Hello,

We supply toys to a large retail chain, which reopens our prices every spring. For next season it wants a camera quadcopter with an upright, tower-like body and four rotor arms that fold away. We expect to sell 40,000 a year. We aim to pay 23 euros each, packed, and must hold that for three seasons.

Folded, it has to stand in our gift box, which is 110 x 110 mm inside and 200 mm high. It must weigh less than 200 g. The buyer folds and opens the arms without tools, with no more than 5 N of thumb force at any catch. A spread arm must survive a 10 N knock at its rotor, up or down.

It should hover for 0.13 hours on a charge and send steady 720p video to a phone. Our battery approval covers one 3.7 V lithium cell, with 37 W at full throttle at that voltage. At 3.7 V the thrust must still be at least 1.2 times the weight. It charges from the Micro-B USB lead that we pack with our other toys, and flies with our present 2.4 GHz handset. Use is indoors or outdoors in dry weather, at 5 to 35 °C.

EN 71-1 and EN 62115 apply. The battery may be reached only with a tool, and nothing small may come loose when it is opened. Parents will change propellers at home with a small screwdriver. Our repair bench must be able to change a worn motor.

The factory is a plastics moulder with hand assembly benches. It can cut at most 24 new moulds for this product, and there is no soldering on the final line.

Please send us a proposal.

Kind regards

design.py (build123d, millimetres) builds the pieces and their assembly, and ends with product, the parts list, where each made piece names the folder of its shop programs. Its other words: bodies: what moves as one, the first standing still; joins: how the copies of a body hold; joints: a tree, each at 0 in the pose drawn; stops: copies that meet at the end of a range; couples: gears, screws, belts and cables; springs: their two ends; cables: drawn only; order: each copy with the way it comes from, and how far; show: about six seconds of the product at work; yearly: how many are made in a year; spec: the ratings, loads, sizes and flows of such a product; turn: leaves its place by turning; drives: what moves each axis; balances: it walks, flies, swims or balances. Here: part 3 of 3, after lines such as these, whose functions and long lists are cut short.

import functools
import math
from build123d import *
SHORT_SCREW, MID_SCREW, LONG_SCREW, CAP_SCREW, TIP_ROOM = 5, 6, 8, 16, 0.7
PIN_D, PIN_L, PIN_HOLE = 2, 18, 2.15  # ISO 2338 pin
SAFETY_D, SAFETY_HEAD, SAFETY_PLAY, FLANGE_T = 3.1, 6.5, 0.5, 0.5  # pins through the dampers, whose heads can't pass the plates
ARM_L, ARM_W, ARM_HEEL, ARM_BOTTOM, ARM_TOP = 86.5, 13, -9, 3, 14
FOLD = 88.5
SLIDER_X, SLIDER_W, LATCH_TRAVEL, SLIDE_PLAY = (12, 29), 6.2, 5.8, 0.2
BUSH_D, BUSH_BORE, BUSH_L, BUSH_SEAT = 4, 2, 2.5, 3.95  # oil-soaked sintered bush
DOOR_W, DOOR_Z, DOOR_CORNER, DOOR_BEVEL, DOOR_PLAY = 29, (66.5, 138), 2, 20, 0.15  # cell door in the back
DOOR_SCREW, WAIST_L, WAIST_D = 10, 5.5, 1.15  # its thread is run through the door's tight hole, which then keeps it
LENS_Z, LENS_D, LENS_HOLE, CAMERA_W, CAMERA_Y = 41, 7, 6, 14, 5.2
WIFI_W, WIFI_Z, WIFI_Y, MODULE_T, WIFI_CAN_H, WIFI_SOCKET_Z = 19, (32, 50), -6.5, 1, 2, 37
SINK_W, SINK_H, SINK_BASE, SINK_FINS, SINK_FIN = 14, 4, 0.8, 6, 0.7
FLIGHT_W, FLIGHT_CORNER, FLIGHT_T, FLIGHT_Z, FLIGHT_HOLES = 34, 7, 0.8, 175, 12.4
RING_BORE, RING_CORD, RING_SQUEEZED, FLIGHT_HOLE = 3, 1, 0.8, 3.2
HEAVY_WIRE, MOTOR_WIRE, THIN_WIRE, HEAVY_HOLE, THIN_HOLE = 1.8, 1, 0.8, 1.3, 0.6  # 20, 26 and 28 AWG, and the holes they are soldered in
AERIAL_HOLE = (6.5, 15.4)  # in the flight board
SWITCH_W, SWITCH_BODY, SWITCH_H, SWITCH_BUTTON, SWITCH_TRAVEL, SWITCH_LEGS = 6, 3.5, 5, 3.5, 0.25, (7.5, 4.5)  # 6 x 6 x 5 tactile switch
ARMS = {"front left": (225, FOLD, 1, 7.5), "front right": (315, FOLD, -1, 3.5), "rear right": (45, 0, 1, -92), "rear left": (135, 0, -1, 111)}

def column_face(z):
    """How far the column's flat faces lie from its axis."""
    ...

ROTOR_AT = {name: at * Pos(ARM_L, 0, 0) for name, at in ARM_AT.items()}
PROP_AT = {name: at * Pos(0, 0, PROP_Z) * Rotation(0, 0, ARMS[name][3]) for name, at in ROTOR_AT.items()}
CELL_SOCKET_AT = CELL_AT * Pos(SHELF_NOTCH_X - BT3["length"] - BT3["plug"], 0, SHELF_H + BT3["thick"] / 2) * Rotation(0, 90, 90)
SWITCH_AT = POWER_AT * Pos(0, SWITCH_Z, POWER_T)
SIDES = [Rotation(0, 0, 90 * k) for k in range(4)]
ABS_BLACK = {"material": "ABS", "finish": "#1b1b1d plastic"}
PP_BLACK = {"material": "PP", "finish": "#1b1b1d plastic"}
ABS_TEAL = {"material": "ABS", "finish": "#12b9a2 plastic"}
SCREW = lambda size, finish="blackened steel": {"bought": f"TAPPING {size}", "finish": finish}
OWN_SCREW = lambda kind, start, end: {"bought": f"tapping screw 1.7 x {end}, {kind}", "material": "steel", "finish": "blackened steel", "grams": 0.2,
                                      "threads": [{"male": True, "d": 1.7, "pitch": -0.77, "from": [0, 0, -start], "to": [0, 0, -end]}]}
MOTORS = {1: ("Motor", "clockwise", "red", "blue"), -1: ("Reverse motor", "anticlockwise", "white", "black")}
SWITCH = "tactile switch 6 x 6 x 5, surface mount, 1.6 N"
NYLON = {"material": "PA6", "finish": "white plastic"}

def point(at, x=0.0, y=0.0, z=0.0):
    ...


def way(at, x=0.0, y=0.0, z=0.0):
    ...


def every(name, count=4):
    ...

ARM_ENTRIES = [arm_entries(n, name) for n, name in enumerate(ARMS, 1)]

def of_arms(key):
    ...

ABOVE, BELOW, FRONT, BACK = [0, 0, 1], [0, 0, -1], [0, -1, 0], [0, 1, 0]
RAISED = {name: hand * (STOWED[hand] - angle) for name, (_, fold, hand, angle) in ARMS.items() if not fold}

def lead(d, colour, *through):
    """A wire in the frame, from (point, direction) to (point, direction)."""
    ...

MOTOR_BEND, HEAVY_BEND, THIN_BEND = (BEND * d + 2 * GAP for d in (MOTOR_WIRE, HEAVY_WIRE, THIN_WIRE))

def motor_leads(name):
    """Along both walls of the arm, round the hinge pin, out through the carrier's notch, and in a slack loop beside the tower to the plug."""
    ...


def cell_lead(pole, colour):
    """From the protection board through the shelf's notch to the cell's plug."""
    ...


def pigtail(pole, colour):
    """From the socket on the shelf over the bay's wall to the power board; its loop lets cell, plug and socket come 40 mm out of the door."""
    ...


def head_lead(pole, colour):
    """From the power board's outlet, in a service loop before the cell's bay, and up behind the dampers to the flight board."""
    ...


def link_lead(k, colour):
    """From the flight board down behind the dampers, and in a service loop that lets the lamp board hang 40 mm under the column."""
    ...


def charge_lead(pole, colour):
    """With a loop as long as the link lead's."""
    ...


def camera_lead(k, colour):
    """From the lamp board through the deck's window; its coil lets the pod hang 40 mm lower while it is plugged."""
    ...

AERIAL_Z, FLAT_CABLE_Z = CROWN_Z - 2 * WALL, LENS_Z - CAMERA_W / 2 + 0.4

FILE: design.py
# Rails:   CELL 3.7 V from the cell, 22 A at most, by its lead, a 15 A plug and the pigtail to the power board.
#          VBAT 3.7 V from the power board's P-channel switch, 6 A in hover, 10 A at full throttle and 12 A on a fresh cell, by a 15 A plug and the head lead to the flight board.
#          AUX 3.7 V from VBAT through a 0.75 A fuse, 0.4 A, by the link lead to the lamp board: foot lamps, and by the camera lead the Wi-Fi module.
#          2.8 V from the flight board's regulator, 40 mA: controller, gyro, barometer and radio, all on that board.
#          USB 5 V from the lamp board's socket, 0.26 A, by the charge lead to the power board's charger. Its return meets ground on the power board only,
#          so that no motor current passes the link and charge leads.
# Motors:  two clockwise and two anticlockwise, each with its plus lead on VBAT and its minus lead on a 21 A low-side transistor of the flight board (Q1 to Q4),
#          by a 9 A plug. 0.38 ohm and 0.69 mV s, with 0.25 ohm before it: 1.8 A in hover, 2.4 A at full throttle and 2.85 A on a fresh cell.
#          Full throttle lifts 1.36 times the 171 g as drawn at 3.7 V, 1.45 times at half charge and 1.64 times on a fresh cell.
#          A blocked motor draws 8.7 A at most. The controller reads each channel's shunt, and stops all four when one has drawn twice what its throttle
#          should give for 0.2 s. The controllers' programs are left out
# Stop:    the power key is an input of the power board's controller, which opens the switch and so cuts all four motors. No brake, encoder or fan.
#          Each of the two controllers must pulse a watchdog chip of its own. After 0.2 s without a pulse, the flight board's turns off Q1 to Q4 and the
#          power board's opens the switch; each also resets its controller, which starts with the motors off.
CABLES = [*[wire for name in ARMS for wire in motor_leads(name)],
          *[wire(pole, colour) for wire in (cell_lead, pigtail, head_lead, charge_lead) for pole, colour in enumerate(("red", "black"))],
          *[link_lead(k, colour) for k, colour in enumerate(("red", "black", "yellow", "white"))],
          *[camera_lead(k, colour) for k, colour in enumerate(("red", "black", "white"))],
          lead(0.3, "orange", ((0, CAMERA_Y, FLAT_CABLE_Z), FRONT), ((0, WIFI_Y + MODULE_T, FLAT_CABLE_Z), FRONT)),
          lead(THIN_WIRE, "grey", ((*AERIAL_HOLE, FLIGHT_Z + FLIGHT_T), ABOVE), ((AERIAL_HOLE[0] - THIN_BEND, AERIAL_HOLE[1], AERIAL_Z), (-1, 0, 0)),
               ((-AERIAL_HOLE[0] - 3, AERIAL_HOLE[1] + 2, AERIAL_Z), (-1, 0, 0)), ((-AERIAL_HOLE[1] - 2, AERIAL_HOLE[0] + 3, AERIAL_Z), FRONT))]

product = {
    "name": "Folding quadcopter",
    "yearly": 40000,
    "balances": True,
    "pieces": {
        "Cap": {"folder": "cap", **ABS_TEAL},
        "Hinge carrier": {"folder": "hinge_carrier", **ABS_BLACK},
        "Friction pad": {"folder": "friction_pad", "material": "rubber NBR", "finish": "black rubber"},
        "Lock frame": {"folder": "lock_frame", **ABS_BLACK},
        "Damper": {"folder": "damper", "material": "silicone", "finish": "black rubber"},
        "Safety pin": {"folder": "safety_pin", **ABS_BLACK},
        "Arm shell": {"folder": "arm_shell", **ABS_BLACK},
        "Arm cover": {"folder": "arm_cover", **ABS_BLACK},
        "Latch": {"folder": "latch", "material": "acetal (POM)", "finish": "#1b1b1d plastic"},
        "Latch spring": {"folder": "latch_spring", "material": "spring steel", "finish": "steel"},
        "Pinion": {"folder": "pinion", **NYLON},
        "Crown gear": {"folder": "crown_gear", "material": "acetal (POM)", "finish": "white plastic"},
        "Rotor shaft": {"folder": "rotor_shaft", "material": "stainless steel 304", "finish": "steel"},
        "Collar A": {"folder": "collar_a", "material": "acetal (POM)", "finish": "white plastic"},
        "Collar B": {"folder": "collar_b", "material": "acetal (POM)", "finish": "white plastic"},
        "Propeller A": {"folder": "propeller_a", **PP_BLACK},
        "Propeller B": {"folder": "propeller_b", **PP_BLACK},
        "Column": {"folder": "column", **ABS_TEAL},
        "Cell door": {"folder": "cell_door", **ABS_TEAL},
        "Top plate": {"folder": "top_plate", **ABS_BLACK},
        "Foot plate": {"folder": "foot_plate", **ABS_BLACK},
        "Bezel": {"folder": "bezel", **ABS_BLACK},
        "Leg frame": {"folder": "leg_frame", "material": "PA6", "finish": "#1b1b1d plastic"},
        "Camera pod": {"folder": "camera_pod", **ABS_BLACK},
        "Foam pad": {"folder": "foam_pad", "material": "foam", "finish": "dark grey foam"},
        "Flight board": {"folder": "flight_board", "material": "FR4", "finish": "green"},
        "Power board": {"folder": "power_board", "material": "FR4", "finish": "green"},
        "Lamp board": {"folder": "lamp_board", "material": "FR4", "finish": "green"},
        **{f"{name} {part}": {"bought": f"coreless motor 8.5 x 20, {turning}, {plus} lead plus, {minus} minus, knurled shaft 1, 3.7 V, 2.2 A, 50000 rpm", **made_of}
           for name, turning, plus, minus in MOTORS.values()
           for part, made_of in (("can", {"material": "steel, nickel plated", "finish": "nickel", "grams": 5.0}), ("shaft", {"material": "stainless steel", "finish": "steel", "grams": 0.18}))},
        "Bush": {"bought": f"sintered bronze bush {BUSH_BORE} x {BUSH_D} x {BUSH_L}, oil-soaked", "material": "sintered bronze", "finish": "bronze", "grams": 0.15},
        "Cell": {"bought": "lithium polymer pouch cell 852552, 3.7 V, 900 mAh, 25 C, with a protection board that reads its own thermistor and stops charging above 45 C",
                 "material": "foil pouch, lithium polymer", "finish": "silver foil", "grams": 22},
        "Heat sink": {"bought": f"heat sink {SINK_W} x {SINK_W} x {SINK_H}, with thermal adhesive tape", "material": "aluminium", "finish": "aluminium", "grams": 0.95},
        "Camera": {"bought": "camera module 720p, 14 x 14, fixed focus, with flat cable", "material": "FR4, plastic and glass", "finish": "black plastic", "grams": 1.2},
        "Wi-Fi module": {"bought": "Wi-Fi video module 2.4 GHz, 3.7 V 1.2 W, with chip aerial", "material": "FR4, tinplate", "finish": "tin", "grams": 2},
        "Switch body": {"bought": SWITCH, "material": "PA6", "finish": "black plastic", "grams": 0.25},
        "Switch button": {"bought": SWITCH, "material": "acetal", "finish": "grey plastic", "grams": 0.03},
        "Gauge lamp": {"bought": "LED lamp 3 mm, red, water clear, 2 V 20 mA", "material": "epoxy", "finish": "clear", "grams": 0.1},
        "Foot lamp": {"bought": "LED lamp 3 mm, white, water clear, 3 V 20 mA, leads bent square", "material": "epoxy", "finish": "clear", "grams": 0.1},
        "Motor socket": {"bought": "BT2.0 socket, right angle, 2 pins, 9 A", **NYLON, "grams": 0.25},
        "Motor plug": {"bought": "BT2.0 plug, 2 pins, 9 A", **NYLON, "grams": 0.25},
        "Cell socket": {"bought": "BT3.0 socket, on leads, 2 pins, 15 A", **NYLON, "grams": 0.45},
        "Main socket": {"bought": "BT3.0 socket, right angle, 2 pins, 15 A", **NYLON, "grams": 0.45},
        "Main plug": {"bought": "BT3.0 plug, 2 pins, 15 A", **NYLON, "grams": 0.45},
        **{f"{use} {half}": {"bought": f"JST ZH {half}, {pins} pins, 1 A", **NYLON, "grams": 0.1}
           for use, pins in (("Link", 4), ("Charge", 2), ("Camera", 3)) for half in ("socket", "plug")},
        "Hinge pin": {"bought": f"ISO2338 {PIN_D}x{PIN_L}"},
        "Thrust washer": {"bought": "ISO7089 M2"}, "Board washer": {"bought": "ISO7089 M2"},
        "Damping ring": {"bought": f"ORING {RING_BORE}x{RING_CORD}"},
        "Propeller screw": SCREW("1.4x5", "nickel"), "Tip screw": SCREW("1.4x5"),
        "Arm screw": SCREW("1.7x5"), "Board screw": SCREW("1.7x5"), "Frame screw": SCREW("1.7x8"),
        "Safety screw": OWN_SCREW(f"pan head with flange {SAFETY_HEAD}", 0, SHORT_SCREW), "Door screw": OWN_SCREW("pan head, captive, with a plain waist", WAIST_L, DOOR_SCREW),
        "Cap screw": SCREW("1.7x16"), "Tie screw": SCREW("1.7x8"), "Leg screw": SCREW("1.7x6"), "Pod screw": SCREW("1.7x6")},
    "bodies": {"frame": ["Column-1"], **{name: parts for arm in ARM_ENTRIES for name, parts in arm["bodies"].items()}, "switch": ["Switch button-1"]},
    "joins": [*of_arms("joins"),
              *[[damper, seat, "snap"] for damper in every("Damper") for seat in ("Hinge carrier-1", "Top plate-1")],
              *[[pin, damper, "press"] for pin, damper in zip(every("Safety pin"), every("Damper"))],
              *[[part, "Power board-1", "solder"] for part in ("Switch body-1", *every("Gauge lamp", 3), "Main socket-1")],
              *[[part, "Lamp board-1", "solder"] for part in (*every("Foot lamp"), "Link socket-1", "Charge socket-1")],
              *[[bezel, lamp, "press"] for bezel, lamp in zip(every("Bezel"), every("Foot lamp"))],
              *[[f"{use} plug-1", f"{use} socket-1", "press"] for use in ("Link", "Charge", "Camera")],
              ["Main plug-1", "Cell socket-1", "press"], ["Main plug-2", "Main socket-1", "press"], ["Cell socket-1", "Column-1", "rests"],
              ["Camera socket-1", "Wi-Fi module-1", "solder"], ["Heat sink-1", "Wi-Fi module-1", "glue"], ["Foam pad-1", "Cell door-1", "glue"]],
    "joints": [*of_arms("joints"),
               {"name": "switch", "type": "slide", "on": "frame", "moves": "switch", "at": point(SWITCH_AT, z=SWITCH_H), "axis": BACK, "range": [0, SWITCH_TRAVEL]}],
    "stops": of_arms("stops"),
    "couples": of_arms("couples"),
    "springs": of_arms("springs"),
    "drives": of_arms("drives"),
    "cables": CABLES,
    # Every lead is soldered on the bench, and its plug passes each opening on its way: those of head and link lead drop through the slots of carrier and
    # top plate as the flight board goes on; link and charge plug through the foot plate's windows; the camera plug through the deck's. Each is plugged in
    # the open, on its service loop, just before its board goes in. The door's screw stays in the door once it has been run through it.
    "order": [
        *of_arms("arm steps"),
        {"group": "flight board", "steps": [{"put": ["Flight board-1"]}, {"put": every("Motor socket"), "from": BELOW, "travel": 8}]},
        {"group": "head", "steps": [{"put": ["Hinge carrier-1"]}, {"put": every("Damper"), "from": BELOW, "travel": 8}, {"put": ["Top plate-1"], "from": BELOW, "travel": 8},
                                    {"put": every("Safety pin"), "from": ABOVE, "travel": 18}, {"put": every("Safety screw"), "from": BELOW, "travel": 45},
                                    {"put": every("Friction pad"), "from": ABOVE, "travel": 12},
                                    *[{"put": [f"@{name} arm"], "path": [[0, 0, 12], way(Rotation(0, 0, ARMS[name][0]), x=30)]} for name in ARMS],
                                    {"put": ["Lock frame-1"], "from": ABOVE, "travel": 25}, {"put": every("Frame screw", 2), "from": ABOVE, "travel": 28},
                                    {"put": every("Damping ring"), "from": ABOVE, "travel": 6}, {"put": ["@flight board"], "from": ABOVE, "travel": 10},
                                    {"put": every("Board washer"), "from": ABOVE, "travel": 6}, {"put": every("Board screw"), "from": ABOVE, "travel": 10},
                                    *of_arms("plug steps"),
                                    {"put": ["Cap-1"], "from": ABOVE, "travel": 35}, {"put": every("Cap screw"), "from": BELOW, "travel": 25}]},
        {"group": "power board", "steps": [{"put": ["Power board-1"]}, {"put": ["Switch body-1", "Switch button-1"], "from": FRONT, "travel": 8},
                                           {"put": every("Gauge lamp", 3), "from": FRONT, "travel": 8}, {"put": ["Main socket-1"], "from": BACK, "travel": 8},
                                           {"put": ["Main plug-2"], "from": ABOVE, "travel": 30}]},
        {"group": "lamp board", "steps": [{"put": ["Lamp board-1"]}, {"put": [*every("Foot lamp"), "Link socket-1", "Charge socket-1"], "from": ABOVE, "travel": 8},
                                          *[{"put": [bezel], "from": way(side, x=1), "travel": 8} for bezel, side in zip(every("Bezel"), SIDES)],
                                          {"put": ["Link plug-1", "Charge plug-1"], "from": ABOVE, "travel": 8}]},
        {"group": "video", "steps": [{"put": ["Wi-Fi module-1"]}, {"put": ["Camera socket-1"], "from": BACK, "travel": 8}, {"put": ["Heat sink-1"], "from": FRONT, "travel": 8},
                                     {"put": ["Camera plug-1"], "from": BACK, "travel": 8}]},
        {"group": "pod", "steps": [{"put": ["Camera pod-1"]}, {"put": ["Camera-1", "@video"], "from": ABOVE, "travel": 25}]},
        {"group": "cell plug", "steps": [{"put": ["Cell socket-1"]}, {"put": ["Main plug-1"], "from": way(CELL_SOCKET_AT, z=1), "travel": 8}]},
        {"group": "door", "steps": [{"put": ["Cell door-1"]}, {"put": ["Foam pad-1"], "from": FRONT, "travel": 15}]},
        {"put": ["Column-1"]},
        {"put": ["@power board"], "path": [[0, 3, 0], [0, 0, 85]]},
        {"put": ["@head"], "from": ABOVE, "travel": 100},
        {"put": ["Foot plate-1"], "from": BELOW, "travel": 70},
        {"put": every("Tie screw", 2), "from": BELOW, "travel": 55},
        {"put": ["@lamp board"], "from": BELOW, "travel": 15},
        {"put": ["Leg frame-1"], "from": BELOW, "travel": 15},
        {"put": every("Leg screw", 2), "from": BELOW, "travel": 20},
        {"put": ["@pod"], "from": BELOW, "travel": 55},
        {"put": every("Pod screw", 2), "from": BELOW, "travel": 28},
        {"put": ["Cell-1", "@cell plug"], "from": BACK, "travel": 25},
        {"put": ["@door"], "turn": {"at": [0, column_face(DOOR_Z[0]), DOOR_Z[0]], "axis": [-1, 0, 0], "angle": 20}, "path": [[0, 0.6, 3], [0, 20, 0]]},
        {"put": ["Door screw-1"], "from": BACK, "travel": 15},
        *of_arms("propeller steps")],
    "show": [{"move": {**{f"{name} latch": LATCH_TRAVEL for name in ARMS}, **{f"{name} rotor": turn for name, turn in RAISED.items()}}, "seconds": 0.5},
             {"move": {f"{name} fold": -FOLD for name in RAISED}, "seconds": 1},
             {"move": {f"{name} fold": ARMS[name][1] for name in ARMS}, "seconds": 1.4},
             {"move": {f"{name} latch": 0 for name in ARMS}, "seconds": 0.2},
             {"move": {"switch": SWITCH_TRAVEL}, "seconds": 0.2},
             {"move": {"switch": 0}, "light": True, "seconds": 0.2},
             {"move": {f"{name} rotor": 1800 for name in ARMS}, "seconds": 3, "steady": True}],
    # each rotor lifts 0.7 N at full throttle on a fresh cell; a knock on a level arm's pod is 10 N, six times the craft's weight
    "spec": {"grams": 161, "volts": 3.7, "watts": 37, "run_hours": 0.13,
             "loads": [{"on": "Collar A-2", "newtons": 0.7, "way": ABOVE, "at": point(PROP_AT["rear right"])},
                       *[{"on": "Arm shell-3", "newtons": 10, "way": knock, "at": point(ROTOR_AT["rear right"], z=ARM_TOP)} for knock in (ABOVE, BELOW)]]}}
